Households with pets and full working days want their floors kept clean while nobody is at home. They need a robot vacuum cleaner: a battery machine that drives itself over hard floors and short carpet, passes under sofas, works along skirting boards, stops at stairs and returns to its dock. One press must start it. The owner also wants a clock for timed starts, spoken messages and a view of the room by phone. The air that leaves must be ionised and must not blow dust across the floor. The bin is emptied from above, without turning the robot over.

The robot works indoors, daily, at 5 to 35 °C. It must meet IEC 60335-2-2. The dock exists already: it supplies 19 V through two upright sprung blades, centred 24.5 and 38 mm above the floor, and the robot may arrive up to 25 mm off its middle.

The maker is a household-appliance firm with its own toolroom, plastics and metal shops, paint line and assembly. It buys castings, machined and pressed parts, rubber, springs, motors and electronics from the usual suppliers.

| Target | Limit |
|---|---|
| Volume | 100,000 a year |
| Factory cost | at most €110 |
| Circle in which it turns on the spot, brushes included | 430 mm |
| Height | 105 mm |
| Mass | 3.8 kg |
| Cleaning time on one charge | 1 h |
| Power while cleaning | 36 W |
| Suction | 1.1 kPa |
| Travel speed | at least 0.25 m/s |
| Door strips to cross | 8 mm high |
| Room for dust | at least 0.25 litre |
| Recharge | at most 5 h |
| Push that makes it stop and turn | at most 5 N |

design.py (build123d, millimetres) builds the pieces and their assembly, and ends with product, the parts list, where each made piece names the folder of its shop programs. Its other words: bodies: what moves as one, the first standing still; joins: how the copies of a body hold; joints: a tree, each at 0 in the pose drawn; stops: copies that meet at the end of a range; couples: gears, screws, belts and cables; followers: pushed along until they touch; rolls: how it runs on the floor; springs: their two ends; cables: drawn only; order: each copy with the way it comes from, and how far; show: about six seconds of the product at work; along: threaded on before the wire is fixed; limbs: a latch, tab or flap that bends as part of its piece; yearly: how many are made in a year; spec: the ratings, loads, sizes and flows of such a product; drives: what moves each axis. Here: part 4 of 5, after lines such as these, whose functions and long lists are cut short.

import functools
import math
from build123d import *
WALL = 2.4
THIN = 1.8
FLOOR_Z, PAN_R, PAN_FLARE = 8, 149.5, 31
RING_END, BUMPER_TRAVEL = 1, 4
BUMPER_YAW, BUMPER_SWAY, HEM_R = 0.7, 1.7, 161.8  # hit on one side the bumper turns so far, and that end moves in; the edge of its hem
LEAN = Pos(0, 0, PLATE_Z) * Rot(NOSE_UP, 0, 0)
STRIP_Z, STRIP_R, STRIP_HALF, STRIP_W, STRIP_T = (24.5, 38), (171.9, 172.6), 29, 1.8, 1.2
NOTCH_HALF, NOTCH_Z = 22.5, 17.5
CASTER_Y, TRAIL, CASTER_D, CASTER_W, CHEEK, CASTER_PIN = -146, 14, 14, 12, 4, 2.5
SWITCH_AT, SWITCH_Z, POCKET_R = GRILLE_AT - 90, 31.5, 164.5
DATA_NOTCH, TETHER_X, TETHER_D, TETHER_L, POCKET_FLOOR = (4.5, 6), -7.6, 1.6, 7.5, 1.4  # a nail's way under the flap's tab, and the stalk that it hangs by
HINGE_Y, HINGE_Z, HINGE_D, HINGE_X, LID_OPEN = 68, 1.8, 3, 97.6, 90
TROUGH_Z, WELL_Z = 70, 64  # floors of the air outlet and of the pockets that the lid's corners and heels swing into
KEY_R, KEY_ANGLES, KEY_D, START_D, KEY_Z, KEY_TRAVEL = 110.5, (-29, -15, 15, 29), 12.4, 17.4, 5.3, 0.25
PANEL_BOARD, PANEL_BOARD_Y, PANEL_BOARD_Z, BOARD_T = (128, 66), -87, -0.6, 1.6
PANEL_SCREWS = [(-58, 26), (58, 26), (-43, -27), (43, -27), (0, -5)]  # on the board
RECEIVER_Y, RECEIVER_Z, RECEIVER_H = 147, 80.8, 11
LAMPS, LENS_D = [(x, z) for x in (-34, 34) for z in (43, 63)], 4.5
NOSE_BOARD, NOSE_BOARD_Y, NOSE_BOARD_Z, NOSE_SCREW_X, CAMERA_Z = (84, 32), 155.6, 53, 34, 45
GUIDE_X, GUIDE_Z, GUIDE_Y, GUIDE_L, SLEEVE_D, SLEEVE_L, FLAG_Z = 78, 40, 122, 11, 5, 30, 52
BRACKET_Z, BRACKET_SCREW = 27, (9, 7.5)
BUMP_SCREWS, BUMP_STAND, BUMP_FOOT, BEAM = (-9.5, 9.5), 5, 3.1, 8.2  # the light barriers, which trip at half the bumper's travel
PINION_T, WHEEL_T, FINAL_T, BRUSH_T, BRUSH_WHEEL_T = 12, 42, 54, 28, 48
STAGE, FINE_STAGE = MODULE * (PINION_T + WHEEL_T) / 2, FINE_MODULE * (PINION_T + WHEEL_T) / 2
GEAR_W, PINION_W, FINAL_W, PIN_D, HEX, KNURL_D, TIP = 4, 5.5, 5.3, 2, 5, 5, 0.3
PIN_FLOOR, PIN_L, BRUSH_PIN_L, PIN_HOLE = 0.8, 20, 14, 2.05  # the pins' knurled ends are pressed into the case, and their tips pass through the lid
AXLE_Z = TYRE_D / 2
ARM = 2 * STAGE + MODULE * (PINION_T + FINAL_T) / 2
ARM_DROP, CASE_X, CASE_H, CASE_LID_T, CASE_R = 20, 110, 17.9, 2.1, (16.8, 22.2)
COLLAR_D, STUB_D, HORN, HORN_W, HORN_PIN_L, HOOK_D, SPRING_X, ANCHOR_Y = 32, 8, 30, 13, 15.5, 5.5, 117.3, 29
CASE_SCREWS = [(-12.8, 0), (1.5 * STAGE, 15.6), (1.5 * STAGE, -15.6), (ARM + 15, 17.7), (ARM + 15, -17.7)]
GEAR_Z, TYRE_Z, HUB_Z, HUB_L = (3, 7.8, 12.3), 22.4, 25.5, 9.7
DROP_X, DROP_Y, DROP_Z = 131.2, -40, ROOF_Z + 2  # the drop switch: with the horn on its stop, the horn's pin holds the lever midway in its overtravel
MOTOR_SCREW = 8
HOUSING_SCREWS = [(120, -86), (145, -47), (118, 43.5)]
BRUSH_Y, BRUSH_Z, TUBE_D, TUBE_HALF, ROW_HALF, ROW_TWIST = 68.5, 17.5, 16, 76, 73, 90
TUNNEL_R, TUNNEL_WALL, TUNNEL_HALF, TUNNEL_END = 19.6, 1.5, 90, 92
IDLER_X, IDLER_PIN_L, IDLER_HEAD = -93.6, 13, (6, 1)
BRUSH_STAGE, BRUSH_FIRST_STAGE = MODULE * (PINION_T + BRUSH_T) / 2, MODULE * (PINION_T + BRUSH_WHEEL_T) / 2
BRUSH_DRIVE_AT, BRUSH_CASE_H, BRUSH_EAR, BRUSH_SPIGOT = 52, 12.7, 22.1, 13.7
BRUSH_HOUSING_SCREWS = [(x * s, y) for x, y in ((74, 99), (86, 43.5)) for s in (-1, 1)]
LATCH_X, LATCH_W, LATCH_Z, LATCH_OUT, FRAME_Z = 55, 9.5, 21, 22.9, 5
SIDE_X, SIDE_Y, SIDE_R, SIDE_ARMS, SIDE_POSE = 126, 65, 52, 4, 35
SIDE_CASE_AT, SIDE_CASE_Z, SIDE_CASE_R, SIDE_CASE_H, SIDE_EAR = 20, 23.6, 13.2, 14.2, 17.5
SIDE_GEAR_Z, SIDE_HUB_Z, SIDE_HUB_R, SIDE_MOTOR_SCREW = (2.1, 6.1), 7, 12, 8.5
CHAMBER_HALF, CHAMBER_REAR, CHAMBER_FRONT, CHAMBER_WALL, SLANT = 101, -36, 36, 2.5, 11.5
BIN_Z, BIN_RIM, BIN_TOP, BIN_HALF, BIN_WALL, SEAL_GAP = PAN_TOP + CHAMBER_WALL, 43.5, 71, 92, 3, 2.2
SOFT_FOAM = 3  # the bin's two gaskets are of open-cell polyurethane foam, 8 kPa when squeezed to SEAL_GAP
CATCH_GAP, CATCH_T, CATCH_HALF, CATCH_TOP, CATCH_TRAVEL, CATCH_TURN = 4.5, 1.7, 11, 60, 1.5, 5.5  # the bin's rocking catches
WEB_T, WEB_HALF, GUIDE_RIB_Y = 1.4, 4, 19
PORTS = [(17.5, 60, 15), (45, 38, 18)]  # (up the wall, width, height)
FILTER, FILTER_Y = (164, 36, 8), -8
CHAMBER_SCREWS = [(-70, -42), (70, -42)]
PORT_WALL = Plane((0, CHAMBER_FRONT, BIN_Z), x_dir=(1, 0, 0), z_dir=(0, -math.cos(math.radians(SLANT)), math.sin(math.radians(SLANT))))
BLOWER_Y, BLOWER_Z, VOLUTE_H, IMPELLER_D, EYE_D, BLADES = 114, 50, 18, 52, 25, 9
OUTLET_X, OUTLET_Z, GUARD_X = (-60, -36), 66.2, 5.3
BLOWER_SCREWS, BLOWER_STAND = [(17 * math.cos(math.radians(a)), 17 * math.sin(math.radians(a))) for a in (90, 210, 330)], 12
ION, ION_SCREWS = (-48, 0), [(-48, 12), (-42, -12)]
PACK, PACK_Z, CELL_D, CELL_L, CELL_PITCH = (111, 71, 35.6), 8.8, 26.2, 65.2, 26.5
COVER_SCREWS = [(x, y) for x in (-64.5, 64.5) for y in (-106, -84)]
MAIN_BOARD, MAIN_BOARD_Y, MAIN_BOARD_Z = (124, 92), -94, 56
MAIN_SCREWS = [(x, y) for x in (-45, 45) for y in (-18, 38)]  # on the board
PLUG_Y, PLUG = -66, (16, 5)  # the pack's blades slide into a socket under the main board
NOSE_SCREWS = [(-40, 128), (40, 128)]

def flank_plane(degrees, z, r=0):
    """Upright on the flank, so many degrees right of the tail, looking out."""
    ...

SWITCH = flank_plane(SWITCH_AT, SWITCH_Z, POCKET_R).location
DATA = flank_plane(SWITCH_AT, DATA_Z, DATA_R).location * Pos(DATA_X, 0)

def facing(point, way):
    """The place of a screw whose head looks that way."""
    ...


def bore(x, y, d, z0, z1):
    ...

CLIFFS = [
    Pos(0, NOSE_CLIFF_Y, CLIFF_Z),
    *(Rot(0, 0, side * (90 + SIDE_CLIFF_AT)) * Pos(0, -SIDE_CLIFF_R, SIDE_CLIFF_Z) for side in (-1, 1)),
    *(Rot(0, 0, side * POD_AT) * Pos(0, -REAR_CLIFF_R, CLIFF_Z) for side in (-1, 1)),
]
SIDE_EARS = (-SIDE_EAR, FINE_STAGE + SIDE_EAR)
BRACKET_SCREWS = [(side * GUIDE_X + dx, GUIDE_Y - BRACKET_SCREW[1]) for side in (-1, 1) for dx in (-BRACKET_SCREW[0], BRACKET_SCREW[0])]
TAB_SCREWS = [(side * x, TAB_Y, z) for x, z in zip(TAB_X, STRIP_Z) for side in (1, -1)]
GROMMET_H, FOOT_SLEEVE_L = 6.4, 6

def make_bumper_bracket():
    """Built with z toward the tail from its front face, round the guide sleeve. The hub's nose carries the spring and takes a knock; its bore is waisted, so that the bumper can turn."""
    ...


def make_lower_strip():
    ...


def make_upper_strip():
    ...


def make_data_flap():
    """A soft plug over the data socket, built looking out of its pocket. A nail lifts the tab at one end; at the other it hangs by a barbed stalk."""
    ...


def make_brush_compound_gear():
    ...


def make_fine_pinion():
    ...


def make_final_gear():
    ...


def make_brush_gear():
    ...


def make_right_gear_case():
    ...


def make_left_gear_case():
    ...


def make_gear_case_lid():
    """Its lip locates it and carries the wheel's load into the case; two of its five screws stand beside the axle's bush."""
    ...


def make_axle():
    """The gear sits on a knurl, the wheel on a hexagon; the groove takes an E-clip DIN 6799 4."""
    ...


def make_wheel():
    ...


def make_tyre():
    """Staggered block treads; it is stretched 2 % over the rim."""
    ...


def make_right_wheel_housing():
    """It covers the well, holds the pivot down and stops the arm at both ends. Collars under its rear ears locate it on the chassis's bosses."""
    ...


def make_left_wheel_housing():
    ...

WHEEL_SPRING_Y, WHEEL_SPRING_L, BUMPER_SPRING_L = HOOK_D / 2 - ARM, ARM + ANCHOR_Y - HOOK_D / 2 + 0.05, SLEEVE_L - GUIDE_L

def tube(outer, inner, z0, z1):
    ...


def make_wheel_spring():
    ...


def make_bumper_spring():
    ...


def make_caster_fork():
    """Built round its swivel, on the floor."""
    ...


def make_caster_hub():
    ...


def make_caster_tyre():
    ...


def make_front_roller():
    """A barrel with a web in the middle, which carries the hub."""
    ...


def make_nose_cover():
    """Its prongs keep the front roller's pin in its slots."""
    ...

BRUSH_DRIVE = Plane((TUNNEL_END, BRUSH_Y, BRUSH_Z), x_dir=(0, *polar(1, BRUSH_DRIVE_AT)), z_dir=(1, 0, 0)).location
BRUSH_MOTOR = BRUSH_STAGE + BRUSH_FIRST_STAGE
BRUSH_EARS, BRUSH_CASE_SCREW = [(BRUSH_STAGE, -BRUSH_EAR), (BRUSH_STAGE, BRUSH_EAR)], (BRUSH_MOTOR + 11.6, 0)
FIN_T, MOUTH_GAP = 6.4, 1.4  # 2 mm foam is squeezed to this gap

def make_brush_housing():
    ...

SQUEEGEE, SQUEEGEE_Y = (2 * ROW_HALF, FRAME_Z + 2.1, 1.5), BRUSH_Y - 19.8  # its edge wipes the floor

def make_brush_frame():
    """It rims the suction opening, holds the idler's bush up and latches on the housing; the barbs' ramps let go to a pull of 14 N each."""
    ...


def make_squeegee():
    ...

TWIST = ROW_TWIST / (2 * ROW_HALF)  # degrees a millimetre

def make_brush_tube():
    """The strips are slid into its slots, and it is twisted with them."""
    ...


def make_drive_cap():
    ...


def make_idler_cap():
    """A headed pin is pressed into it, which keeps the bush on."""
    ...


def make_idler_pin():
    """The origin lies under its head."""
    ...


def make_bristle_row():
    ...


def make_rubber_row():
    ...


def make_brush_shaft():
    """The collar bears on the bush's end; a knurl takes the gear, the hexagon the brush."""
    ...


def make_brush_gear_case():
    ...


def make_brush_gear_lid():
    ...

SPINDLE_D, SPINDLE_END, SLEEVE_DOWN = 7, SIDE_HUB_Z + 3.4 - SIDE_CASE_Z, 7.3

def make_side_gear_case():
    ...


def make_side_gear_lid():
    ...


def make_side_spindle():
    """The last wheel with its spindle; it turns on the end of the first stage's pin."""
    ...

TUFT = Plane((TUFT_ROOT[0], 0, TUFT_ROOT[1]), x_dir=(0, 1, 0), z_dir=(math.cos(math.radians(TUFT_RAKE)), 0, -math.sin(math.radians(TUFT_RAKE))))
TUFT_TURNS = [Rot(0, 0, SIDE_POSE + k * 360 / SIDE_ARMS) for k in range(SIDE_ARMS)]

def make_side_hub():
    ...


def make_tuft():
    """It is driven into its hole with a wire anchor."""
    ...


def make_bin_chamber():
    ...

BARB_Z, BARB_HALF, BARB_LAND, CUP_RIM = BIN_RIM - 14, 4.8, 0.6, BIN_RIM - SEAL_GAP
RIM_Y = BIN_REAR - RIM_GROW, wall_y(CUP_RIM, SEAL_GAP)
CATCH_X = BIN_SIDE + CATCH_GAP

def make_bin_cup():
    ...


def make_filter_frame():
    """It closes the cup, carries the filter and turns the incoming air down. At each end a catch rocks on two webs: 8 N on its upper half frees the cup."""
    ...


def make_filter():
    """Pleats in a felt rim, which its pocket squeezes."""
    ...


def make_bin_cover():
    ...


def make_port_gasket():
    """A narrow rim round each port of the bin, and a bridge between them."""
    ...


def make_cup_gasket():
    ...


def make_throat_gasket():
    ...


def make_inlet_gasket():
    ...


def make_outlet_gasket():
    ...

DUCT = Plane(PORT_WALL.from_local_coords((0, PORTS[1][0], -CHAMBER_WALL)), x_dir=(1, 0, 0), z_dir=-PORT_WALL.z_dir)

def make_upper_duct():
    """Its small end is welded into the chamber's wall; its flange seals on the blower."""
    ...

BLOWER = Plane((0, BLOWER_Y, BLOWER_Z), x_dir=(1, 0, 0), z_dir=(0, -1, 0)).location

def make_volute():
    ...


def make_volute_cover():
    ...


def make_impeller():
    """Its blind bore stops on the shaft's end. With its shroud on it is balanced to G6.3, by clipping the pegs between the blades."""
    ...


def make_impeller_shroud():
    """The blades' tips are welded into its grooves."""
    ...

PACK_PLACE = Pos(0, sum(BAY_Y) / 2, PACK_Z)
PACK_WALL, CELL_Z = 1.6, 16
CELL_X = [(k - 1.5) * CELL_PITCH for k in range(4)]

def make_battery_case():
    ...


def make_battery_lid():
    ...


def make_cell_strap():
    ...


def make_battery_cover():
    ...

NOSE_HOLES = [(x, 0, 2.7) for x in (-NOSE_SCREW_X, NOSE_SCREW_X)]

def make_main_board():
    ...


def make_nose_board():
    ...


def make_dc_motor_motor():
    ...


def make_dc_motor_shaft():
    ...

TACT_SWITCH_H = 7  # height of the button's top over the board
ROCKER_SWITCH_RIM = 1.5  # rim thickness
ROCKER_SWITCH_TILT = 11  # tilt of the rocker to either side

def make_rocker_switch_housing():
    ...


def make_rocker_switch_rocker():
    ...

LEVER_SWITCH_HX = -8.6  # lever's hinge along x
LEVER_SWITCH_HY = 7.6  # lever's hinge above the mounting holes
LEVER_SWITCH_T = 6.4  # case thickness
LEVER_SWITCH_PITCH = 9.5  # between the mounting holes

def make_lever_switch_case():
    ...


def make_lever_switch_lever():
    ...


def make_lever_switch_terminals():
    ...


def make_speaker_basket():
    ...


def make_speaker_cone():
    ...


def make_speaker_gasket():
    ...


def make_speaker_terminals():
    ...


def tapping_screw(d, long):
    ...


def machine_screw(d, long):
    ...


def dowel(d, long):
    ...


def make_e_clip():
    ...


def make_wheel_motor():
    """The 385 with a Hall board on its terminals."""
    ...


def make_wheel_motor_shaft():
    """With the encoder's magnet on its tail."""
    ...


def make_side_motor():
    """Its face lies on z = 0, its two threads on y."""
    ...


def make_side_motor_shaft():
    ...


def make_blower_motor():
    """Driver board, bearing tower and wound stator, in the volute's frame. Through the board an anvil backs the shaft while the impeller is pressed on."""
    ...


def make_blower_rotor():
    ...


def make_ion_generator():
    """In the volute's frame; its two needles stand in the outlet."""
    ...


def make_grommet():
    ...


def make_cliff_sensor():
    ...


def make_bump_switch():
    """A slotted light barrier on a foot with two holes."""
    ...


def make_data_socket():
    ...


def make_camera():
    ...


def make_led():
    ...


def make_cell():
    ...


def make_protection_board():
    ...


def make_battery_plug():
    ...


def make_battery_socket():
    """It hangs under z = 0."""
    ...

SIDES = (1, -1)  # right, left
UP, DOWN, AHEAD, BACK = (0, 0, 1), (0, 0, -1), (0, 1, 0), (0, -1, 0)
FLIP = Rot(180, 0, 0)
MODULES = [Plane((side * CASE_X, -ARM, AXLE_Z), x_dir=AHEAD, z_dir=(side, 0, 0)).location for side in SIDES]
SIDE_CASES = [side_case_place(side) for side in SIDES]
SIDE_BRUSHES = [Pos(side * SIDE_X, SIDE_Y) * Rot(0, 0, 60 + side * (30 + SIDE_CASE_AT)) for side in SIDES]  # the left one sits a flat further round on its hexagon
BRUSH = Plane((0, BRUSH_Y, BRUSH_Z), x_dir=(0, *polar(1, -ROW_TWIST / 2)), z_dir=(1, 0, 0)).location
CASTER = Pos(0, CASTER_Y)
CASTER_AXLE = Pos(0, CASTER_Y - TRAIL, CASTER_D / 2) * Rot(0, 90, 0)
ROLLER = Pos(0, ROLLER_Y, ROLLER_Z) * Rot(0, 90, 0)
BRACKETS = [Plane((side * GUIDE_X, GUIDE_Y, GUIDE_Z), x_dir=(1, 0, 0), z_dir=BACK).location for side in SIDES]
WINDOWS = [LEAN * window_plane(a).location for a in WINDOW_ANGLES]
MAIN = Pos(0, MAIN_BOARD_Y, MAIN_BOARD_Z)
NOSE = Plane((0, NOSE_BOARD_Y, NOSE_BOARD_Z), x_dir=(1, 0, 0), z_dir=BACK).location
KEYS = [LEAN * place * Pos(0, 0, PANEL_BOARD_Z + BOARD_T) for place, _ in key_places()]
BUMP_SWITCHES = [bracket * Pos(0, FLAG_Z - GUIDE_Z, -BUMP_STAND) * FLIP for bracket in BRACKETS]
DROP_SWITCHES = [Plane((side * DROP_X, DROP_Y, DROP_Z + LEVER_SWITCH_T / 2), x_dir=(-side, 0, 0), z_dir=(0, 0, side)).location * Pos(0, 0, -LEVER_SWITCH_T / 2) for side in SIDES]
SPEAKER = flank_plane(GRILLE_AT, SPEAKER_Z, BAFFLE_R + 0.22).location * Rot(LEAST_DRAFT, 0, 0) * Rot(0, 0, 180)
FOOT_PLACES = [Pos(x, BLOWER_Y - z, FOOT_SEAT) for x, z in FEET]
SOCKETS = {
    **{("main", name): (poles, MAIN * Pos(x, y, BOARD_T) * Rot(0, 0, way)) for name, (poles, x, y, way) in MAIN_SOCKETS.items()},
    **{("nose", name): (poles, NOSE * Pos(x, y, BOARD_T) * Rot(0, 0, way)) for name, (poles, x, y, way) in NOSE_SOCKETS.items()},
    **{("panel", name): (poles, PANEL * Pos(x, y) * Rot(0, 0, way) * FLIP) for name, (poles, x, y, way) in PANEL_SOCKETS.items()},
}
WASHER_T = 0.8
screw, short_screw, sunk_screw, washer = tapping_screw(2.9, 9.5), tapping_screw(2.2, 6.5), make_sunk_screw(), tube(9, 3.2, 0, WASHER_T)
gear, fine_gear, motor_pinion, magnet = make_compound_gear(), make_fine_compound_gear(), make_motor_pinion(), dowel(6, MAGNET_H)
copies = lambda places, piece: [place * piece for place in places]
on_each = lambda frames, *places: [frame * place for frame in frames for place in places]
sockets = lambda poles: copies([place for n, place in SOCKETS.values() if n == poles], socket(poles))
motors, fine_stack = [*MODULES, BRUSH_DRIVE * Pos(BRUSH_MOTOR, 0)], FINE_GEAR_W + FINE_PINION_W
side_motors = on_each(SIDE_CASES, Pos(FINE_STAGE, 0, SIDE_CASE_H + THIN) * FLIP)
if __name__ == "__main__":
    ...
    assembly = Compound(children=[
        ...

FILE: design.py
        Pos(0, RECEIVER_Y, RECEIVER_Z) * bore(0, 0, 5.5, -5, RECEIVER_H - 8),  # Receiver-1
        NOSE * make_nose_board(),  # Nose board-1
        NOSE * Pos(0, CAMERA_Z - NOSE_BOARD_Z) * FLIP * make_camera(),  # Camera-1
        *copies([NOSE * Pos(x, z - NOSE_BOARD_Z) * FLIP for x, z in LAMPS], make_led()),  # Lamp

        *copies([NOSE * Pos(x, y, BOARD_T) for x, y, _ in NOSE_HOLES], short_screw),  # Nose board screw
        *copies(BRACKETS, make_bumper_bracket()),  # Bumper bracket
        *copies(BUMP_SWITCHES, make_bump_switch()),  # Bump switch
        *copies(on_each(BUMP_SWITCHES, *(Pos(x, 0, BUMP_FOOT) for x in BUMP_SCREWS)), screw),  # Bump switch screw
        *copies(on_each(BRACKETS, Pos(0, 0, -BUMPER_SPRING_L)), make_bumper_spring()),  # Bumper spring
        *copies(on_each(BRACKETS, Pos(0, 0, -BUMPER_SPRING_L)), tube(SLEEVE_D, 3.1, 0, SLEEVE_L)),  # Guide sleeve
        *copies(on_each(BRACKETS, Pos(0, 0, GUIDE_L)), washer),  # Guide washer
        *copies(on_each(BRACKETS, Pos(0, 0, GUIDE_L + WASHER_T)), tapping_screw(2.9, 38)),  # Guide screw
        *copies([Pos(x, y, BRACKET_Z + WALL) for x, y in BRACKET_SCREWS], screw),  # Bracket screw
        Pos(0, 0, STRIP_Z[0] - STRIP_T / 2) * make_lower_strip(),  # Lower strip-1
        Pos(0, 0, STRIP_Z[1] - STRIP_T / 2) * make_upper_strip(),  # Upper strip-1
        *copies([Pos(x, y, z + STRIP_T / 2) for x, y, z in TAB_SCREWS], tube(5, 2.4, 0, 0.5)),  # Strip washer
        *copies([Pos(x, y, z + STRIP_T / 2 + 0.5) for x, y, z in TAB_SCREWS], short_screw),  # Strip screw
        SWITCH * make_rocker_switch_housing(),  # Power switch-1
        SWITCH * Pos(0, 0, ROCKER_SWITCH_RIM / 2) * Rot(0, 2 * ROCKER_SWITCH_TILT, 0) * Pos(0, 0, -ROCKER_SWITCH_RIM / 2) * make_rocker_switch_rocker(),  # Rocker-1
        DATA * make_data_socket(),  # Data socket-1
        DATA * make_data_flap(),  # Data flap-1
        SPEAKER * make_speaker_basket(),  # Speaker-1
        SPEAKER * make_speaker_cone(),  # Speaker cone-1
        SPEAKER * make_speaker_gasket(),  # Speaker rim-1
        SPEAKER * make_speaker_terminals(),  # Speaker terminals-1
        *copies(CLIFFS, make_cliff_sensor()),  # Cliff sensor
        MODULES[0] * make_right_gear_case(),  # Right gear case-1
        MODULES[1] * make_left_gear_case(),  # Left gear case-1
        *copies(MODULES, make_gear_case_lid()),  # Gear case lid
        *copies(MODULES, make_wheel_motor()),  # Wheel motor
        *copies(MODULES, make_wheel_motor_shaft()),  # Wheel motor shaft
        *copies(on_each(MODULES, Pos(0, 0, WALL + 0.2)) + [motors[2] * Pos(0, 0, 7)], motor_pinion),  # Motor pinion
        *copies(on_each(motors, Pos(0, MOTOR_SCREW, WALL), Pos(0, -MOTOR_SCREW, WALL)), machine_screw(2.5, 5)),  # Motor screw
        *copies(on_each(MODULES, Pos(STAGE, 0, GEAR_Z[0]), Pos(2 * STAGE, 0, GEAR_Z[1])), gear),  # Compound gear
        *copies(on_each(MODULES, Pos(STAGE, 0, PIN_FLOOR), Pos(2 * STAGE, 0, PIN_FLOOR)), dowel(PIN_D, PIN_L)),  # Gear pin
        *copies(on_each(MODULES, Pos(ARM, 0, GEAR_Z[2])), make_final_gear()),  # Final gear
        *copies(on_each(MODULES, Pos(ARM, 0)), make_axle()),  # Axle
        *copies(on_each(MODULES, Pos(ARM, 0, GEAR_Z[2] - 4.2)) + [BRUSH * Pos(0, 0, IDLER_X)], tube(8, 4, 0, 4)),  # Small bush
        *copies(on_each(MODULES, Pos(ARM, 0, CASE_H)) + [BRUSH_DRIVE * Pos(0, 0, -3.6)], tube(10, 6, 0, 6)),  # Large bush
        *copies(on_each(MODULES, *(Pos(x, y, CASE_H + CASE_LID_T) for x, y in CASE_SCREWS)) + [BRUSH_DRIVE * Pos(*BRUSH_CASE_SCREW, BRUSH_CASE_H + THIN)], tapping_screw(2.2, 9.5)),  # Case screw
        *copies(on_each(MODULES, Pos(ARM, 0)), make_wheel()),  # Wheel
        *copies(on_each(MODULES, Pos(ARM, 0)), make_tyre()),  # Tyre
        *copies(on_each(MODULES, Pos(ARM, 0, HUB_Z + HUB_L + 0.22)), make_e_clip()),  # E-clip
        Location() * make_right_wheel_housing(),  # Right wheel housing-1
        Location() * make_left_wheel_housing(),  # Left wheel housing-1
        *copies([Pos(side * x, y, AXLE_Z + WALL) for side in SIDES for x, y in HOUSING_SCREWS], screw),  # Housing screw
        *copies([facing((side * SPRING_X, WHEEL_SPRING_Y, AXLE_Z + HORN), AHEAD) for side in SIDES], make_wheel_spring()),  # Wheel spring
        *copies(DROP_SWITCHES, make_lever_switch_case()),  # Drop switch
        *copies(DROP_SWITCHES, make_lever_switch_terminals()),  # Drop switch terminals
        *copies(DROP_SWITCHES, make_lever_switch_lever()),  # Drop lever
        *copies([Pos(side * (DROP_X + LEVER_SWITCH_PITCH / 2), DROP_Y, DROP_Z + LEVER_SWITCH_T) for side in SIDES], tapping_screw(2.2, 13)),  # Drop switch screw
        CASTER * make_caster_fork(),  # Caster fork-1
        CASTER * Pos(0, 0, NOTCH_Z - 10) * tube(SLEEVE_D, 3.1, 0, 10),  # Caster sleeve-1
        CASTER * Pos(0, 0, NOTCH_Z - 0.5) * tube(10, 5.3, 0, 0.5),  # Thrust washer-1
        CASTER * Pos(0, 0, NOTCH_Z - 10) * FLIP * washer,  # Caster washer-1
        CASTER * Pos(0, 0, NOTCH_Z - 10 - WASHER_T) * FLIP * tapping_screw(2.9, 19),  # Caster screw-1
        CASTER_AXLE * make_caster_hub(),  # Caster hub-1
        CASTER_AXLE * make_caster_tyre(),  # Caster tyre-1
        CASTER_AXLE * Pos(0, 0, -11) * dowel(CASTER_PIN, 22),  # Caster pin-1
        ROLLER * make_front_roller(),  # Front roller-1
        ROLLER * Pos(0, 0, -33) * dowel(3, 66),  # Roller pin-1
        Location() * make_nose_cover(),  # Nose cover-1
        Location() * make_battery_cover(),  # Battery cover-1
        *copies([Pos(x, y, FLOOR_Z - WALL) * FLIP for x, y in NOSE_SCREWS + COVER_SCREWS], sunk_screw),  # Cover screw
        *copies([Pos(x, y, FLOOR_Z) * FLIP for x, y in BRUSH_HOUSING_SCREWS + CHAMBER_SCREWS], sunk_screw),  # Floor screw
        Location() * make_brush_housing(),  # Brush housing-1
        Location() * make_brush_frame(),  # Brush frame-1
        Pos(0, SQUEEGEE_Y + SQUEEGEE[2] / 2, FRAME_Z + 2 - SQUEEGEE[1] / 2) * Rot(90, 0, 0) * make_squeegee(),  # Squeegee-1
        BRUSH * make_brush_tube(),  # Brush tube-1
        BRUSH * Pos(0, 0, TUBE_HALF) * make_drive_cap(),  # Drive cap-1
        BRUSH * Pos(0, 0, -TUBE_HALF) * FLIP * make_idler_cap(),  # Idler cap-1
        BRUSH * Pos(0, 0, IDLER_X - 0.2) * make_idler_pin(),  # Idler pin-1
        *copies([BRUSH * Rot(0, 0, a) for a in (0, 180)], make_bristle_row()),  # Bristle row
        *copies([BRUSH * Rot(0, 0, a) for a in (90, 270)], make_rubber_row()),  # Rubber row
        BRUSH_DRIVE * make_brush_gear_case(),  # Brush gear case-1
        BRUSH_DRIVE * make_brush_gear_lid(),  # Brush gear lid-1
        BRUSH * Pos(0, 0, TUNNEL_END) * make_brush_shaft(),  # Brush shaft-1
        BRUSH_DRIVE * Pos(0, 0, WALL + 0.2) * make_brush_gear(),  # Brush gear-1
        BRUSH_DRIVE * Pos(BRUSH_STAGE, 0, BRUSH_CASE_H - 0.4) * FLIP * make_brush_compound_gear(),  # Brush compound gear-1
        BRUSH_DRIVE * Pos(BRUSH_STAGE, 0, PIN_FLOOR) * dowel(PIN_D, BRUSH_PIN_L),  # Brush gear pin-1
        motors[2] * Rot(0, 0, 90) * make_dc_motor_motor(),  # Brush motor-1
        motors[2] * make_dc_motor_shaft(),  # Brush motor shaft-1
        *copies([BRUSH_DRIVE * Pos(x, y, BRUSH_CASE_H + THIN) for x, y in BRUSH_EARS], tapping_screw(2.2, 20)),  # Brush drive screw
        *copies(SIDE_CASES, make_side_gear_case()),  # Side gear case
        *copies(SIDE_CASES, make_side_gear_lid()),  # Side gear lid
        *copies(SIDE_CASES, make_side_spindle()),  # Side spindle
        *copies(on_each(SIDE_CASES, Pos(0, 0, SIDE_GEAR_Z[1] + fine_stack) * FLIP, Pos(FINE_STAGE, 0, SIDE_GEAR_Z[0] + fine_stack) * FLIP), fine_gear),  # Fine compound gear
        *copies(on_each(SIDE_CASES, Pos(FINE_STAGE, 0, -2.2)), dowel(PIN_D, 10)),  # Side gear pin
        *copies(on_each(SIDE_CASES, Pos(0, 0, SIDE_CASE_H + THIN - 20)), dowel(PIN_D, 20)),  # Spindle pin
        *copies(side_motors, make_side_motor()),  # Side motor
        *copies(side_motors, make_side_motor_shaft()),  # Side motor shaft
        *copies(on_each(side_motors, Pos(0, 0, 2.3)), make_fine_pinion()),  # Fine pinion
        *copies(on_each(side_motors, Pos(0, SIDE_MOTOR_SCREW, THIN), Pos(0, -SIDE_MOTOR_SCREW, THIN)), machine_screw(2, 4)),  # Side motor screw
        *copies(on_each(SIDE_CASES, *(Pos(x, 0, SIDE_CASE_H + THIN) for x in SIDE_EARS)), tapping_screw(2.9, 22)),  # Side drive screw
        *copies(SIDE_BRUSHES, make_side_hub()),  # Side hub
        *copies(on_each(SIDE_BRUSHES, *TUFT_TURNS), make_tuft()),  # Tuft
        *copies(on_each(SIDE_CASES, Pos(0, 0, SPINDLE_END - 1.4) * FLIP), short_screw),  # Side hub screw
        Location() * make_bin_chamber(),  # Bin chamber-1
        Location() * make_bin_cup(),  # Bin cup-1
        Pos(0, sum(RIM_Y) / 2, BIN_RIM - SOFT_FOAM) * make_cup_gasket(),  # Cup gasket-1
        Location() * make_filter_frame(),  # Filter frame-1
        Pos(0, FILTER_Y, BIN_RIM) * make_filter(),  # Filter-1
        Location() * make_bin_cover(),  # Bin cover-1
        PORT_WALL.location * make_port_gasket(),  # Port gasket-1
        PORT_WALL.location * Pos(0, PORTS[0][0], -CHAMBER_WALL - 2) * make_throat_gasket(),  # Throat gasket-1
        DUCT.location * make_upper_duct(),  # Upper duct-1
        BLOWER * Pos(0, 0, VOLUTE_H + MOUTH_GAP) * make_inlet_gasket(),  # Inlet gasket-1
        Pos(sum(OUTLET_X) / 2, BLOWER_Y - VOLUTE_H / 2 - 1, TROUGH_Z - WALL - 2) * make_outlet_gasket(),  # Outlet gasket-1
        BLOWER * make_volute(),  # Volute-1
        BLOWER * make_volute_cover(),  # Volute cover-1
        BLOWER * make_impeller(),  # Impeller-1
        BLOWER * make_impeller_shroud(),  # Impeller shroud-1
        BLOWER * make_blower_motor(),  # Blower motor-1
        BLOWER * make_blower_rotor(),  # Blower rotor-1
        BLOWER * make_ion_generator(),  # Ion generator-1
        *copies([BLOWER * Pos(x, y, -BLOWER_STAND - BOARD_T) * FLIP for x, y in BLOWER_SCREWS] + [BLOWER * Pos(x, y, -7.1) * FLIP for x, y in ION_SCREWS], short_screw),  # Blower screw
        *copies(on_each(FOOT_PLACES, Pos(0, 0, FOOT_SLEEVE_L / 2)), make_grommet()),  # Grommet
        *copies(FOOT_PLACES, tube(4, 3.1, 0, FOOT_SLEEVE_L)),  # Foot sleeve
        *copies(on_each(FOOT_PLACES, Pos(0, 0, FOOT_SLEEVE_L)), washer),  # Foot washer
        *copies(on_each(FOOT_PLACES, Pos(0, 0, FOOT_SLEEVE_L + WASHER_T)), tapping_screw(2.9, 13)),  # Foot screw
        PACK_PLACE * make_battery_case(),  # Battery case-1
        PACK_PLACE * make_battery_lid(),  # Battery lid-1
        *copies([PACK_PLACE * Pos(x, 0, CELL_Z) * Rot(90 * (-1) ** k, 0, 0) for k, x in enumerate(CELL_X)], make_cell()),  # Cell
        *copies([PACK_PLACE * Pos(k * CELL_PITCH, way * CELL_L / 2, CELL_Z) * Rot(-90 * way, 0, 0) for k, way in ((-1, -1), (0, 1), (1, -1))], make_cell_strap()),  # Cell strap
        PACK_PLACE * Pos(0, 2, PACK[2] - PACK_WALL) * make_protection_board(),  # Protection board-1
        Pos(0, PLUG_Y, PACK_Z + PACK[2] - PACK_WALL) * make_battery_plug(),  # Battery plug-1
        Pos(0, PLUG_Y, MAIN_BOARD_Z) * make_battery_socket(),  # Battery socket-1
        MAIN * make_main_board(),  # Main board-1
        *copies([MAIN * Pos(x, y, BOARD_T) for x, y in MAIN_SCREWS], screw),  # Board screw
        *sockets(2),  # Socket 2
        *sockets(3),  # Socket 3
        *sockets(4),  # Socket 4
        *sockets(6),  # Socket 6
        *sockets(7),  # Socket 7
        *sockets(8),  # Socket 8
        *sockets(9),  # Socket 9
    ])


# ---------------------------------------------------------------- product

PEARL, BLACK, GREY, WHITE = "#cfcdc8 paint", "black plastic", "#9a9c9e plastic", "white plastic"
POM = "acetal (POM)"
MADE = {
    "Chassis": ("ABS", PEARL), "Top shell": ("ABS", PEARL), "Bumper": ("ABS", PEARL), "Lid": ("PC", PEARL), "Rear deck": ("PC", PEARL), "Front deck": ("PC", PEARL),
    "Lid frame": ("PC", GREY), "Hinge block": (POM, GREY), "Deck pane": ("PC", BLACK), "Light band": ("acrylic", "#5846e6 plastic"), "Key": ("ABS", "#454045 plastic"), "Start key": ("ABS", "#454045 plastic"),
    "Sensor window": ("PC", "#2a2a2e plastic"), "Camera window": ("PC", "#2a2a2e plastic"), "Receiver cap": ("PC", BLACK), "Bumper bracket": (POM, WHITE), "Data flap": ("silicone", "#e2e0dc rubber"),
    "Lower strip": ("brass C260", "nickel"), "Upper strip": ("brass C260", "nickel"),
    "Right gear case": ("ABS", BLACK), "Left gear case": ("ABS", BLACK), "Gear case lid": ("ABS", BLACK), "Right wheel housing": ("ABS", GREY), "Left wheel housing": ("ABS", GREY),
    "Motor pinion": ("PA6", "#e8e0c8 plastic"), "Compound gear": (POM, WHITE), "Final gear": ("PA6", "#e8e0c8 plastic"), "Axle": ("cold-heading steel C10C", "zinc steel"),
    "Wheel": ("ABS", "#3a3a3c plastic"), "Tyre": ("rubber NR", "black rubber"), "Wheel spring": ("stainless steel 304", "stainless steel"), "Bumper spring": ("stainless steel 304", "stainless steel"),
    "Caster fork": (POM, "#a4a7aa plastic"), "Caster hub": (POM, WHITE), "Caster tyre": ("silicone", "#bdb3a6 rubber"), "Front roller": (POM, GREY),
    "Nose cover": ("ABS", "#cfcdc8 plastic"), "Battery cover": ("ABS", "#cfcdc8 plastic"), "Brush frame": ("ABS", "#cfcdc8 plastic"), "Brush housing": ("ABS", GREY), "Squeegee": ("silicone", "#3aa7b8 rubber"),
    "Brush tube": ("aluminium 6063-T6", "aluminium"), "Drive cap": ("PA6", BLACK), "Idler cap": ("PA6", BLACK), "Brush shaft": ("cold-heading steel C10C", "zinc steel"),
    "Brush gear": ("PA6", "#e8e0c8 plastic"), "Brush compound gear": (POM, WHITE), "Brush gear case": ("ABS", BLACK), "Brush gear lid": ("ABS", BLACK),
    "Side gear case": (POM, BLACK), "Side gear lid": ("ABS", BLACK), "Side spindle": ("PA6", "#e8e0c8 plastic"), "Fine compound gear": (POM, WHITE), "Fine pinion": ("PA6", "#e8e0c8 plastic"), "Side hub": ("ABS", BLACK),
    "Bin chamber": ("ABS", GREY), "Bin cup": ("ABS", "clear"), "Filter frame": ("ABS", "#5c6066 plastic"), "Bin cover": ("ABS", "#5c6066 plastic"), "Upper duct": ("ABS", GREY),
    **{f"{where} gasket": ("foam", "black foam") for where in ("Cup", "Port", "Throat", "Inlet", "Outlet")},
    "Volute": ("ABS", "#4a5058 plastic"), "Volute cover": ("ABS", "#4a5058 plastic"), "Impeller": ("PA6-GF30", BLACK), "Impeller shroud": ("PA6-GF30", BLACK),
    "Battery case": ("PC-ABS V0", BLACK), "Battery lid": ("PC-ABS V0", BLACK), "Cell strap": ("nickel silver", "nickel"),
    "Main board": ("FR4", "green"), "Panel board": ("FR4", "green"), "Nose board": ("FR4", "green"),
}
STANDARD = {
    "TAPPING 2.9x9.5": ["Lid screw", "Hinge screw", "Deck screw", "Bracket screw", "Bump switch screw", "Housing screw", "Board screw"], "TAPPING 2.9x13": ["Shell screw", "Foot screw"], "TAPPING 2.9x19": ["Caster screw"],
    "TAPPING 2.9x22": ["Side drive screw"], "TAPPING 2.9x38": ["Guide screw"], "TAPPING 2.2x6.5": ["Panel screw", "Nose board screw", "Side hub screw", "Blower screw", "Strip screw"], "TAPPING 2.2x9.5": ["Case screw"],
    "TAPPING 2.2x13": ["Drop switch screw"], "TAPPING 2.2x20": ["Brush drive screw"],
    "ISO7045 M2.5x5": ["Motor screw"], "ISO7045 M2x4": ["Side motor screw"],  # both are set with thread lock
    "ISO2338 3x66": ["Roller pin"], "DIN6799 4": ["E-clip"], "MAGNET 6x2": ["Magnet"], "LED 5": ["Lamp"],
}


def unit(name, material, finish, grams, **more):
    return {"bought": name, "material": material, "finish": finish, "grams": grams, **more}


def face_threads(d, pitch, x, y):
    return [{"male": False, "d": d, "pitch": pitch, "from": [s * x, s * y, 0], "to": [s * x, s * y, -3]} for s in SIDES]


WHEEL_MOTOR, BRUSH_MOTOR_NAME = "small brushed DC motor 385, 12 V, 9500 rpm, knurled shaft, with Hall encoder", "small brushed DC motor 385, 12 V, 9500 rpm, knurled shaft"
SIDE_MOTOR, BLOWER_MOTOR = "small brushed DC motor 320, 12 V, 8500 rpm, knurled shaft", "brushless blower motor 12 V 25 W, 15500 rpm, knurled shaft, on its driver board"
DROP, TACT = "subminiature microswitch with lever, 20 x 10, 5 A, solder", "tactile switch 6 x 6 x 7, surface mount, 1.6 N"
ROCKER, LOUDSPEAKER = "rectangular rocker switch 15 x 10.5, cut-out 13.5 x 8.5, 1-pole, 3 A", "small loudspeaker 28 x 5, 8 ohm, 0.5 W"
UNITS = {
    "Wheel motor": unit(WHEEL_MOTOR, "steel", "zinc steel", 78, threads=face_threads(2.5, 0.45, 0, MOTOR_SCREW)), "Wheel motor shaft": unit(WHEEL_MOTOR, "steel", "steel", 4),
    "Brush motor": unit(BRUSH_MOTOR_NAME, "steel", "zinc steel", 75.2, threads=face_threads(2.5, 0.45, MOTOR_SCREW, 0)), "Brush motor shaft": unit(BRUSH_MOTOR_NAME, "steel", "steel", 0.48),
    "Side motor": unit(SIDE_MOTOR, "steel", "zinc steel", 27, threads=face_threads(2, 0.4, 0, SIDE_MOTOR_SCREW)), "Side motor shaft": unit(SIDE_MOTOR, "steel", "steel", 0.6),
    "Blower motor": unit(BLOWER_MOTOR, "steel", "green", 26), "Blower rotor": unit(BLOWER_MOTOR, "steel", "zinc steel", 17),
    "Drop switch": unit(DROP, "pbt", BLACK, 1.3), "Drop switch terminals": unit(DROP, "brass", "silver", 0.28),
    "Drop lever": unit(DROP, "stainless steel 301", "stainless steel", 0.15), "Tact switch": unit(TACT, "pa6", BLACK, 0.25), "Tact button": unit(TACT, "pom", "grey plastic", 0.058),
    "Power switch": unit(ROCKER, "pa66", "#dcdad6 plastic", 1.4), "Rocker": unit(ROCKER, "pa66", "#dcdad6 plastic", 0.5), "Data socket": unit("USB mini-B panel socket with lead", "pbt", BLACK, 1.5),
    "Bump switch": unit("slotted optical switch 24.5 x 6.3 x 10.8, slot 3.1, 5 V, with leads", "pc", BLACK, 1), "Cliff sensor": unit("infrared reflex sensor module 3.3 to 5 V", "pc", BLACK, 2), "Sonar": unit("ultrasonic ranging module 40 kHz 5 V", "aluminium", "aluminium", 4),
    "Receiver": unit("infrared receiver 38 kHz 5 V", "epoxy", BLACK, 0.4), "Camera": unit("serial camera module VGA 5 V", "pc", BLACK, 1), "LED strip": unit("flexible LED strip, blue, 5 V 0.4 W", "polyimide", WHITE, 1.5),
    "Clock display": unit("LED clock display, four digits, two-wire, 5 V", "epoxy", BLACK, 6),
    "Speaker": unit(LOUDSPEAKER, "zinc steel", "zinc steel", 5.2), "Speaker cone": unit(LOUDSPEAKER, "paper or polyester film", "black", 0.16, flexible=True),
    "Speaker rim": unit(LOUDSPEAKER, "grey board", "grey", 0.08), "Speaker terminals": unit(LOUDSPEAKER, "epoxy board with solder pads", "green", 0.03),
    "Ion generator": unit("ion generator module 12 V 0.6 W", "pbt", "#30508c plastic", 9), "Cell": unit("lithium iron phosphate cell 26650, 3.2 V 3 Ah", "steel", "#3c8a50 plastic", 86),
    "Protection board": unit("battery protection board 4S 12.8 V 15 A with thermistor", "FR4", "green", 14), "Filter": unit("pleated HEPA filter 164 x 36 x 8", "nonwoven felt", "white", 7),
    "Bristle row": unit("nylon bristle strip with T-foot, filaments 0.2", "nylon", "#3c9a48 plastic", 4), "Rubber row": unit("rubber brush strip with T-foot", "rubber", "#30389a rubber", 4), "Tuft": unit("nylon bristle tuft with wire anchor", "nylon", BLACK, 0.3),
    "Battery plug": unit("blade battery plug, 6 poles, 2.5 mm pitch, 7 A a blade", "pa6", BLACK, 1), "Battery socket": unit("blade battery socket, 6 poles, 2.5 mm pitch, 7 A a blade", "pa6", BLACK, 1.2),
    "Caster pin": unit("knurled pin 2.5 x 22", "stainless steel", "stainless steel", 0.85), "Strip washer": unit("solder washer 2.4 x 5 x 0.5", "brass", "tin", 0.06),
    "Spindle pin": unit("knurled pin 2 x 20", "stainless steel", "stainless steel", 0.5), "Side gear pin": unit("knurled pin 2 x 10", "stainless steel", "stainless steel", 0.25),
    "Gear pin": unit("knurled pin 2 x 20", "stainless steel", "stainless steel", 0.5), "Brush gear pin": unit("knurled pin 2 x 14", "stainless steel", "stainless steel", 0.35),
    "Idler pin": unit("knurled pin with flat head 4 x 13", "stainless steel", "stainless steel", 1.5),
    "Hinge pin": unit("hardened dowel pin 3 m6 x 20, steel, ISO 8734", "hardened steel, 60 HRC", "steel", 1.11),
    "Grommet": unit("anti-vibration grommet 4 x 6 x 9", "rubber", "black rubber", 0.35), "Foot sleeve": unit("spacer sleeve 4 x 3.1 x 6", "brass", "brass", 0.26),
    "Small bush": unit("sintered bronze bush 4 x 8 x 4", "sintered bronze", "bronze", 1), "Large bush": unit("sintered bronze bush 6 x 10 x 6", "sintered bronze", "bronze", 2),
    "Guide sleeve": unit("spacer sleeve 5 x 3.1 x 30", "steel", "zinc steel", 2.85), "Caster sleeve": unit("spacer sleeve 5 x 3.1 x 10", "steel", "zinc steel", 1), "Thrust washer": unit("PTFE washer 5.3 x 10 x 0.5", "PTFE", WHITE, 0.06),
    **{name: unit("large washer ISO 7093 M3", "steel", "zinc steel", 0.35) for name in ("Foot washer", "Guide washer", "Caster washer")},
    **{name: unit("countersunk tapping screw ISO 7050 ST2.9 x 9.5", "steel", "zinc steel", 0.5, threads=[{"male": True, "d": 2.9, "pitch": -1.1, "from": [0, 0, -1.4], "to": [0, 0, -9.5]}]) for name in ("Cover screw", "Floor screw")},
    **{f"Socket {n}": unit(f"JST PH side-entry socket with plug, {n} poles", "pa6", WHITE, round(0.1 + 0.12 * n, 2)) for n in (2, 3, 4, 6, 7, 8, 9)},
}


def named(piece, first, last=None):
    return [f"{piece}-{k}" for k in range(first, (last or first) + 1)]


def spot(place, *point):
    return [round(v, 3) for v in (place * Pos(*point)).position]


def heading(place, *way):
    return [round(v, 5) for v in (place * Pos(*way)).position - place.position]


def sockets_of(board):
    counts, names = {}, []
    for (on, _), (poles, _) in SOCKETS.items():
        counts[poles] = counts.get(poles, 0) + 1
        names += named(f"Socket {poles}", counts[poles]) * (on == board)
    return names


def put(names, way=UP, travel=40, path=None):
    names = [names] if isinstance(names, str) else names
    return {"put": names, "path": path} if path else {"put": names, "from": list(way), "travel": travel}


def group(name, first, *steps):
    return {"group": name, "steps": [{"put": first if isinstance(first, list) else [first]}, *steps]}


def hinge(name, on, at, axis, **more):
    return {"name": name, "type": "hinge", "on": on, "moves": name, "at": list(at), "axis": list(axis), **more}


def slide(name, on, at, axis, span, **more):
    return {**hinge(name, on, at, axis, **more), "type": "slide", "range": span}


def mesh(follows, drive, teeth, between):
    return {"follows": follows, "drive": drive, "ratio": -teeth / PINION_T, "between": between}


X_AXIS, LEAN_UP, LEAN_DOWN = (1, 0, 0), heading(LEAN, *UP), heading(LEAN, *DOWN)
bodies, joints, joins, couples, stops, followers, springs, drives, modules = {"frame": ["Chassis-1"]}, [], [], [], [], [], [], [], []

for n, (side, hand) in enumerate(zip(SIDES, ("right", "left")), 1):
    module, case, out, inward = MODULES[n - 1], SIDE_CASES[n - 1], (side, 0, 0), (-side, 0, 0)
    one = lambda *pieces: [f"{piece}-{n}" for piece in pieces]
    gear_case, housing = f"{hand.title()} gear case-1", f"{hand.title()} wheel housing-1"
    gears, pins, fine = named("Compound gear", 2 * n - 1, 2 * n), named("Gear pin", 2 * n - 1, 2 * n), named("Fine compound gear", 2 * n - 1, 2 * n)
    motor_screws, case_screws, tufts = named("Motor screw", 2 * n - 1, 2 * n), named("Case screw", len(CASE_SCREWS) * (n - 1) + 1, len(CASE_SCREWS) * n), named("Tuft", SIDE_ARMS * (n - 1) + 1, SIDE_ARMS * n)
    arm, wheel, brush = f"{hand} arm", f"{hand} wheel", f"{hand} side brush"
    bodies |= {
        arm: [gear_case, *one("Gear case lid", "Wheel motor", "Small bush", "Large bush"), *pins, *motor_screws, *case_screws],
        wheel: one("Axle", "Final gear", "Wheel", "Tyre", "E-clip"), f"{wheel} gear 2": gears[1:], f"{wheel} gear 1": gears[:1], f"{wheel} rotor": one("Wheel motor shaft", "Motor pinion"),
        brush: [*one("Side spindle", "Side hub", "Side hub screw"), *tufts], f"{brush} gear 2": fine[1:], f"{brush} gear 1": fine[:1], f"{brush} rotor": one("Side motor shaft", "Fine pinion"),
        f"{hand} drop switch": one("Drop lever"),
    }
    joints += [
        hinge(arm, "frame", spot(module, 0, 0, 0), (-1, 0, 0), range=[0, ARM_DROP], lifted=True),
        *(hinge(name, arm, spot(module, x, 0, z), X_AXIS) for name, x, z in ((wheel, ARM, HUB_Z), (f"{wheel} gear 2", 2 * STAGE, GEAR_Z[1]), (f"{wheel} gear 1", STAGE, GEAR_Z[0]), (f"{wheel} rotor", 0, 0))),
        *(hinge(name, "frame", spot(case, x, 0, z), (0, 0, side)) for name, x, z in ((brush, 0, 0), (f"{brush} gear 2", FINE_STAGE, 5), (f"{brush} gear 1", 0, 9), (f"{brush} rotor", FINE_STAGE, SIDE_CASE_H))),
        hinge(f"{hand} drop switch", "frame", spot(DROP_SWITCHES[n - 1], LEVER_SWITCH_HX, LEVER_SWITCH_HY, LEVER_SWITCH_T / 2), (0, 0, -side), range=[0, 10.5]),
    ]
    couples += [
        mesh(f"{wheel} gear 2", wheel, FINAL_T, [gears[1], f"Final gear-{n}"]), mesh(f"{wheel} gear 1", f"{wheel} gear 2", WHEEL_T, gears), mesh(f"{wheel} rotor", f"{wheel} gear 1", WHEEL_T, [f"Motor pinion-{n}", gears[0]]),
        mesh(f"{brush} gear 2", brush, WHEEL_T, [fine[1], f"Side spindle-{n}"]), mesh(f"{brush} gear 1", f"{brush} gear 2", WHEEL_T, fine), mesh(f"{brush} rotor", f"{brush} gear 1", WHEEL_T, [f"Fine pinion-{n}", fine[0]]),
    ]
    stops += [{"joint": arm, "at": at, "between": [gear_case, housing]} for at in (0, ARM_DROP)]
    followers += [{"joint": f"{hand} drop switch", "between": [f"Drop lever-{n}", gear_case], "toward": -1}]
    springs += [
        {"copy": f"Wheel spring-{n}", "from": [arm, [side * SPRING_X, WHEEL_SPRING_Y, AXLE_Z + HORN]], "to": ["frame", [side * SPRING_X, WHEEL_SPRING_Y + WHEEL_SPRING_L, AXLE_Z + HORN]]},
        {"copy": f"Bumper spring-{n}", "from": ["frame", [side * GUIDE_X, GUIDE_Y, GUIDE_Z]], "to": ["bumper", [side * GUIDE_X, GUIDE_Y + BUMPER_SPRING_L, GUIDE_Z]]},
    ]
    drives += [  # the motor's torque, times the ratio, at 0.9 a stage; the wheels' bridges limit the current to 2 A
        {"joint": wheel, "by": one("Wheel motor", "Wheel motor shaft"), "rated": 0.32, "peak": 0.9, "speed": 510},
        {"joint": brush, "by": one("Side motor", "Side motor shaft"), "rated": 0.035, "peak": 0.15, "speed": 960},
    ]
    joins += [[*pair, "press"] for pair in (
        one("Motor pinion", "Wheel motor shaft"), one("Final gear", "Axle"), one("Large bush", "Gear case lid"), (f"Small bush-{n}", gear_case), *((pin, gear_case) for pin in pins),
        one("Tyre", "Wheel"),  # it is stretched over the rim's ribs
        one("Fine pinion", "Side motor shaft"), one("Side gear pin", "Side gear case"), one("Spindle pin", "Side gear lid"))]
    joins += [[tuft, f"Side hub-{n}", "press"] for tuft in tufts]
    modules += [
        group(f"{hand} axle", f"Axle-{n}", put(f"Final gear-{n}", inward, 15)),
        group(f"{hand} case lid", f"Gear case lid-{n}", put(f"Large bush-{n}", inward, 10)),
        group(f"{hand} tyred wheel", f"Wheel-{n}", put(f"Tyre-{n}", out, 25)),
        group(f"{hand} wheel motor", one("Wheel motor", "Wheel motor shaft")),
        group(f"{hand} module", gear_case, put([*pins, f"Small bush-{n}"], out, 25), put(f"@{hand} wheel motor", inward, 20), put(motor_screws, out, 25), put(f"Motor pinion-{n}", out, 20),
              put(gears[0], out, 20), put(gears[1], out, 20), put(f"@{hand} axle", out, 20), put(f"@{hand} case lid", out, 30), put(case_screws, out, 15), put(f"@{hand} tyred wheel", out, 25),
              put(f"E-clip-{n}", path=[[0, -7, 0], [side * 15, 0, 0]])),
        group(f"{hand} housing", housing, put(one("Drop switch", "Drop switch terminals", "Drop lever"), UP, 15), put(f"Drop switch screw-{n}", UP, 15)),
        group(f"{hand} side lid", one("Side motor", "Side motor shaft"), put(f"Side gear lid-{n}", DOWN, 15), put(named("Side motor screw", 2 * n - 1, 2 * n), DOWN, 10), put(f"Fine pinion-{n}", DOWN, 10), put(f"Spindle pin-{n}", DOWN, 25)),
        group(f"{hand} side drive", f"Side gear case-{n}", put(f"Side gear pin-{n}", UP, 20), put(f"Side spindle-{n}", UP, 35), put(fine[1], UP, 20), put(fine[0], UP, 20), put(f"@{hand} side lid", UP, 25)),
        group(f"{hand} side brush", f"Side hub-{n}", *(put(tuft, heading(SIDE_BRUSHES[n - 1] * turn * TUFT.location, *UP), 10) for tuft, turn in zip(tufts, TUFT_TURNS))),
        group(f"{hand} bracket", f"Bumper bracket-{n}", put(f"Bump switch-{n}", AHEAD, 20), put(named("Bump switch screw", 2 * n - 1, 2 * n), AHEAD, 15)),
    ]

key_names, rows = ["Start key-1", *named("Key", 1, 4)], named("Bristle row", 1, 2) + named("Rubber row", 1, 2)
windows = ["Sensor window-1", "Camera window-1", "Sensor window-2"]
for n, (place, name) in enumerate(zip(KEYS, key_names), 1):
    bodies[f"key {n}"] = [name, f"Tact button-{n}"]
    joints += [slide(f"key {n}", "frame", spot(place, 0, 0, TACT_SWITCH_H), LEAN_DOWN, [0, KEY_TRAVEL])]
    joins += [[name, f"Tact button-{n}", "press"]]  # a key that sits loosely is still captive between its button and the deck

bodies |= {
    "main brush": ["Brush tube-1", "Drive cap-1", "Idler cap-1", "Idler pin-1", *rows, "Brush shaft-1", "Brush gear-1"], "main brush gear": ["Brush compound gear-1"], "main brush rotor": ["Brush motor shaft-1", "Motor pinion-3"],
    "blower": ["Blower rotor-1", "Impeller-1", "Impeller shroud-1"], "caster": ["Caster fork-1", "Caster pin-1"], "caster roller": ["Caster hub-1", "Caster tyre-1"], "front roller": ["Front roller-1"],
    "lid": ["Lid-1", "Lid frame-1", *named("Hinge pin", 1, 2), *named("Magnet", 1, 2), *named("Lid screw", 1, 4)], "power switch": ["Rocker-1"], "data flap": ["Data flap-1"],
    "bin": ["Bin cup-1"], "bin top": ["Filter frame-1", "Cup gasket-1", "Filter-1", "Bin cover-1"],
    "bumper": ["Bumper-1", *windows, *named("Sonar", 1, 3), "Receiver cap-1", "Receiver-1", "Nose board-1", "Camera-1", *named("Lamp", 1, 4), *named("Nose board screw", 1, 2), *sockets_of("nose"),
               *named("Guide sleeve", 1, 2), *named("Guide washer", 1, 2), *named("Guide screw", 1, 2)],
}
joints += [
    hinge("main brush", "frame", spot(BRUSH_DRIVE, 0, 0, 0), X_AXIS), hinge("main brush gear", "frame", spot(BRUSH_DRIVE, BRUSH_STAGE, 0, 7), X_AXIS), hinge("main brush rotor", "frame", spot(BRUSH_DRIVE, BRUSH_MOTOR, 0, 0), X_AXIS),
    hinge("blower", "frame", spot(BLOWER, 0, 0, -7), AHEAD), hinge("caster", "frame", (0, CASTER_Y, NOTCH_Z - 5), UP), hinge("caster roller", "caster", spot(CASTER_AXLE, 0, 0, 0), X_AXIS),
    hinge("front roller", "frame", spot(ROLLER, 0, 0, 0), X_AXIS),
    hinge("lid", "frame", spot(LEAN, 0, HINGE_Y, HINGE_Z), (-1, 0, 0), range=[0, LID_OPEN], holds_by="hand"),  # magnets keep it shut, and open it leans on its stops
    slide("bin", "frame", (0, 0, BIN_Z), UP, [0, 70], comes_out=True, after={"lid": LID_OPEN}, holds_by="hand"),
    slide("bin top", "bin", (0, 0, BIN_RIM), UP, [0, 20], comes_out=True, after={"lid": LID_OPEN, "bin": 70, "right bin catch": CATCH_TURN, "left bin catch": CATCH_TURN}, holds_by=["Filter frame-1", "Bin cup-1"]),
    hinge("bumper", "frame", (0, GUIDE_Y, GUIDE_Z), BACK, type="turn-slide", about=list(UP), range={"slide": [0, BUMPER_TRAVEL], "turn": [-BUMPER_YAW, BUMPER_YAW]}, after={"bumper.slide": 1}),
    hinge("power switch", "frame", spot(SWITCH, 0, 0, ROCKER_SWITCH_RIM / 2), heading(SWITCH, 0, -1, 0), range=[0, 2 * ROCKER_SWITCH_TILT], holds_by=["Rocker-1", "Power switch-1"]),
    slide("data flap", "frame", spot(DATA, 0, 0, 0), heading(DATA, *UP), [0, TETHER_L - POCKET_FLOOR], holds_by=["Data flap-1", "Chassis-1"]),
]
couples += [mesh("main brush gear", "main brush", BRUSH_T, ["Brush compound gear-1", "Brush gear-1"]), mesh("main brush rotor", "main brush gear", BRUSH_WHEEL_T, ["Motor pinion-3", "Brush compound gear-1"])]
stops += [
    *({"joint": "lid", "at": at, "between": [name, "Top shell-1"]} for at, name in ((0, "Lid-1"), (LID_OPEN, "Lid frame-1"))), {"joint": "bin", "at": 0, "between": ["Bin cup-1", "Bin chamber-1"]},
    {"joint": "bumper.slide", "at": 0, "between": ["Guide washer-1", "Bumper bracket-1"]}, {"joint": "bumper.slide", "at": BUMPER_TRAVEL, "between": ["Bumper-1", "Chassis-1"]},
]
drives += [
    {"joint": "main brush", "by": ["Brush motor-1", "Brush motor shaft-1"], "rated": 0.056, "peak": 0.155, "speed": 5400},
    {"joint": "blower", "by": ["Blower motor-1", "Blower rotor-1"], "rated": 0.012, "peak": 0.025, "speed": 93000},
]
joins += [[*pair, "press"] for pair in (
    ("Caster pin-1", "Caster fork-1"), ("Caster tyre-1", "Caster hub-1"),
    ("Brush gear-1", "Brush shaft-1"), ("Brush gear pin-1", "Brush gear case-1"), ("Idler pin-1", "Idler cap-1"), ("Large bush-3", "Brush gear case-1"), ("Motor pinion-3", "Brush motor shaft-1"), ("Impeller-1", "Blower rotor-1"), ("Filter-1", "Filter frame-1"),
    ("Squeegee-1", "Brush frame-1"))]
joins += [[*pair, "glue"] for pair in (
    *((name, "Bumper-1") for name in (*windows, "Receiver cap-1")), ("Receiver-1", "Receiver cap-1"), ("Deck pane-1", "Front deck-1"), ("Light band-1", "Front deck-1"), ("LED strip-1", "Light band-1"),
    *((name, "Lid frame-1") for name in named("Magnet", 1, 2)), *((name, "Top shell-1") for name in (*named("Magnet", 3, 4), "Outlet gasket-1")), ("Speaker rim-1", "Chassis-1"),
    *zip(named("Sonar", 1, 3), windows), *((name, "Brush tube-1") for name in ("Drive cap-1", "Idler cap-1")),
    ("Port gasket-1", "Bin chamber-1"), ("Throat gasket-1", "Bin chamber-1"), ("Inlet gasket-1", "Upper duct-1"), ("Cup gasket-1", "Filter frame-1"),
    *((name, "Chassis-1") for name in ("Data socket-1", *named("Cliff sensor", 1, len(CLIFFS)))),
    *((name, "Battery case-1") for name in named("Cell", 1, 4)), ("Protection board-1", "Battery lid-1"))]
joins += [[*pair, "weld"] for pair in (  # ultrasonic in plastics, spot welds on the cells; a worn pack is changed whole
    ("Upper duct-1", "Bin chamber-1"), ("Bin cover-1", "Filter frame-1"), ("Volute cover-1", "Volute-1"), ("Impeller shroud-1", "Impeller-1"), ("Battery lid-1", "Battery case-1"),
    *((f"Cell strap-{k}", f"Cell-{k + m}") for k in (1, 2, 3) for m in (0, 1)))]
joins += [["Brush frame-1", "Brush housing-1", "snap"], ["Power switch-1", "Chassis-1", "snap"]]
limbs = [
    {"name": f"{hand} bin catch", "of": "Filter frame-1", "box": [[x, y, z] for x, y, z in zip(sorted((side * (CATCH_X - CATCH_GAP / 2), side * (CATCH_X + 3))), (-CATCH_HALF - 1, CATCH_HALF + 1), (BARB_Z - 5, CATCH_TOP + 1))],
     "at": [side * (CATCH_X - CATCH_GAP / 2), 0, BIN_RIM + 2 - WEB_T / 2], "axis": [0, -side, 0], "range": [0, CATCH_TURN]}
    for side, hand in zip(SIDES, ("right", "left"))
]
ON_BOARDS = {"Main board-1": [*sockets_of("main"), "Battery socket-1"], "Protection board-1": ["Battery plug-1"], "Panel board-1": [*sockets_of("panel"), *named("Tact switch", 1, 5), "Clock display-1"], "Nose board-1": [*sockets_of("nose"), "Camera-1", *named("Lamp", 1, 4)]}
joins += [[name, board_name, "solder"] for board_name, names in ON_BOARDS.items() for name in names]

outward = lambda degrees: [round(v, 4) for v in flank_plane(degrees, 0).z_dir]
inward_of = lambda k: heading(WINDOWS[k], 0, 0, -1)
order = [
    *modules,
    group("caster roller", "Caster hub-1", put("Caster tyre-1", X_AXIS, 15)),
    group("caster", "Caster fork-1", put("@caster roller", DOWN, 20), put("Caster pin-1", X_AXIS, 25), put("Caster sleeve-1", UP, 15), put("Thrust washer-1", UP, 5)),
    group("front roller", "Front roller-1", put("Roller pin-1", X_AXIS, 70)),
    group("brush motor", ["Brush motor-1", "Brush motor shaft-1"]),
    group("brush drive", "Brush gear case-1", put("Large bush-3", (-1, 0, 0), 10), put("Brush gear pin-1", X_AXIS, 20), put("Brush shaft-1", (-1, 0, 0), 15), put("Brush gear-1", X_AXIS, 15), put("@brush motor", (-1, 0, 0), 15),
          put(named("Motor screw", 5, 6), X_AXIS, 15), put("Motor pinion-3", X_AXIS, 10), put("Brush compound gear-1", X_AXIS, 15), put("Brush gear lid-1", X_AXIS, 10), put(f"Case screw-{2 * len(CASE_SCREWS) + 1}", X_AXIS, 12)),
    group("brush module", "Brush housing-1", put("@brush drive", X_AXIS, 50), put(named("Brush drive screw", 1, 2), X_AXIS, 25)),
    group("roller brush", "Brush tube-1", {**put(rows, X_AXIS, 2 * TUBE_HALF), "lead": 360 / TWIST, "at": spot(BRUSH, 0, 0, 0)}, put("Drive cap-1", X_AXIS, 12), put("Idler cap-1", (-1, 0, 0), 12),
          put("Small bush-3", (-1, 0, 0), 8), put("Idler pin-1", (-1, 0, 0), 15)),
    group("brush frame", "Brush frame-1", put("Squeegee-1", DOWN, 6)),
    group("chamber", "Bin chamber-1", put("Port gasket-1", path=[[0, -10, 2], [0, 0, 70]]), put("Throat gasket-1", heading(DUCT.location, *UP), 10), put("Upper duct-1", heading(DUCT.location, *UP), 10), put("Inlet gasket-1", AHEAD, 5)),
    group("impeller", "Impeller-1", put("Impeller shroud-1", BACK, 5)),
    group("blower motor", ["Blower motor-1", "Blower rotor-1"]),
    group("blower", "Volute-1", put("@blower motor", AHEAD, 25), put("Ion generator-1", AHEAD, 15), put(named("Blower screw", 1, 5), AHEAD, 10), put("@impeller", BACK, 20), put("Volute cover-1", BACK, 5),
          put(named("Grommet", 1, 2), AHEAD, 12), put("Grommet-3", BACK, 12), put(named("Foot sleeve", 1, 3), UP, 8)),
    group("nose board", "Nose board-1", put(sockets_of("nose"), BACK, 8), put(["Camera-1", *named("Lamp", 1, 4)], AHEAD, 8)),
    *(group(f"window {k + 1}", windows[k], put(f"Sonar-{k + 1}", inward_of(k), 10)) for k in range(3)),
    group("receiver", "Receiver cap-1", put("Receiver-1", DOWN, 10)),
    group("bumper", "Bumper-1", *(put(f"@window {k + 1}", inward_of(k), 30) for k in range(3)), put("@nose board", BACK, 30), put(named("Nose board screw", 1, 2), BACK, 10), put("@receiver", UP, 10),
          put(named("Guide sleeve", 1, 2), BACK, 30), put(named("Bumper spring", 1, 2), BACK, 35), put("@right bracket", BACK, 35), put("@left bracket", BACK, 35), put(named("Guide washer", 1, 2), BACK, 5), put(named("Guide screw", 1, 2), BACK, 40)),
    group("main board", "Main board-1", put(sockets_of("main"), UP, 8), put("Battery socket-1", DOWN, 8)),
    group("bin", "Filter frame-1", put("Bin cover-1", UP, 15), put("Cup gasket-1", DOWN, 25), put("Filter-1", DOWN, 30), put("Bin cup-1", DOWN, 25)),
    group("panel board", "Panel board-1", *(put([f"Tact switch-{n}", f"Tact button-{n}"], LEAN_UP, 8) for n in range(1, 6)), put("Clock display-1", LEAN_UP, 8), put(sockets_of("panel"), LEAN_DOWN, 8), put(key_names, LEAN_UP, 8)),
    group("rear deck", "Rear deck-1", put("@panel board", LEAN_DOWN, 15), put(named("Panel screw", 1, len(PANEL_SCREWS)), LEAN_DOWN, 10)),
    group("light band", "Light band-1", put("LED strip-1", LEAN_DOWN, 10)),
    group("front deck", "Front deck-1", put("Deck pane-1", LEAN_UP, 5), put("@light band", LEAN_DOWN, 15)),
    group("lid frame", "Lid frame-1", put(named("Magnet", 1, 2), LEAN_DOWN, 5), put("Hinge pin-1", X_AXIS, 15), put("Hinge pin-2", (-1, 0, 0), 15), put("Hinge block-1", X_AXIS, 12), put("Hinge block-2", (-1, 0, 0), 12)),
    group("top", "Top shell-1", put(named("Magnet", 3, 4), LEAN_UP, 8), put("Outlet gasket-1", DOWN, 10), put("@lid frame", UP, 15), put(named("Hinge screw", 1, 2), UP, 12),
          put("Lid-1", LEAN_UP, 20), put(named("Lid screw", 1, 4), LEAN_DOWN, 15), put("@rear deck", LEAN_UP, 20), put("@front deck", LEAN_UP, 20), put(named("Deck screw", 1, 7), LEAN_DOWN, 15)),
    group("cells", "Cell-1", *(step for k in (1, 2, 3) for step in (put(f"Cell strap-{k}", (0, (-1) ** k, 0), 5), put(f"Cell-{k + 1}", (0, -((-1) ** k), 0), 70)))),
    group("battery lid", "Protection board-1", put("Battery plug-1", UP, 5), put("Battery lid-1", UP, 15)),
    group("battery", "Battery case-1", put("@cells", UP, 40), put("@battery lid", UP, 8)),
    {"put": ["Chassis-1"]},
    put(["Lower strip-1", "Upper strip-1"], BACK, 18), put(named("Strip washer", 1, 4), UP, 30), put(named("Strip screw", 1, 4), UP, 35),
    put(["Power switch-1", "Rocker-1"], outward(SWITCH_AT), 30), put("Data socket-1", outward(SWITCH_AT), 20), put("Data flap-1", outward(SWITCH_AT), 10),
    put(["Speaker-1", "Speaker cone-1", "Speaker rim-1", "Speaker terminals-1"], path=[[-2, 2, 0], [0, 0, 40]]), put(named("Cliff sensor", 1, len(CLIFFS)), UP, 50),
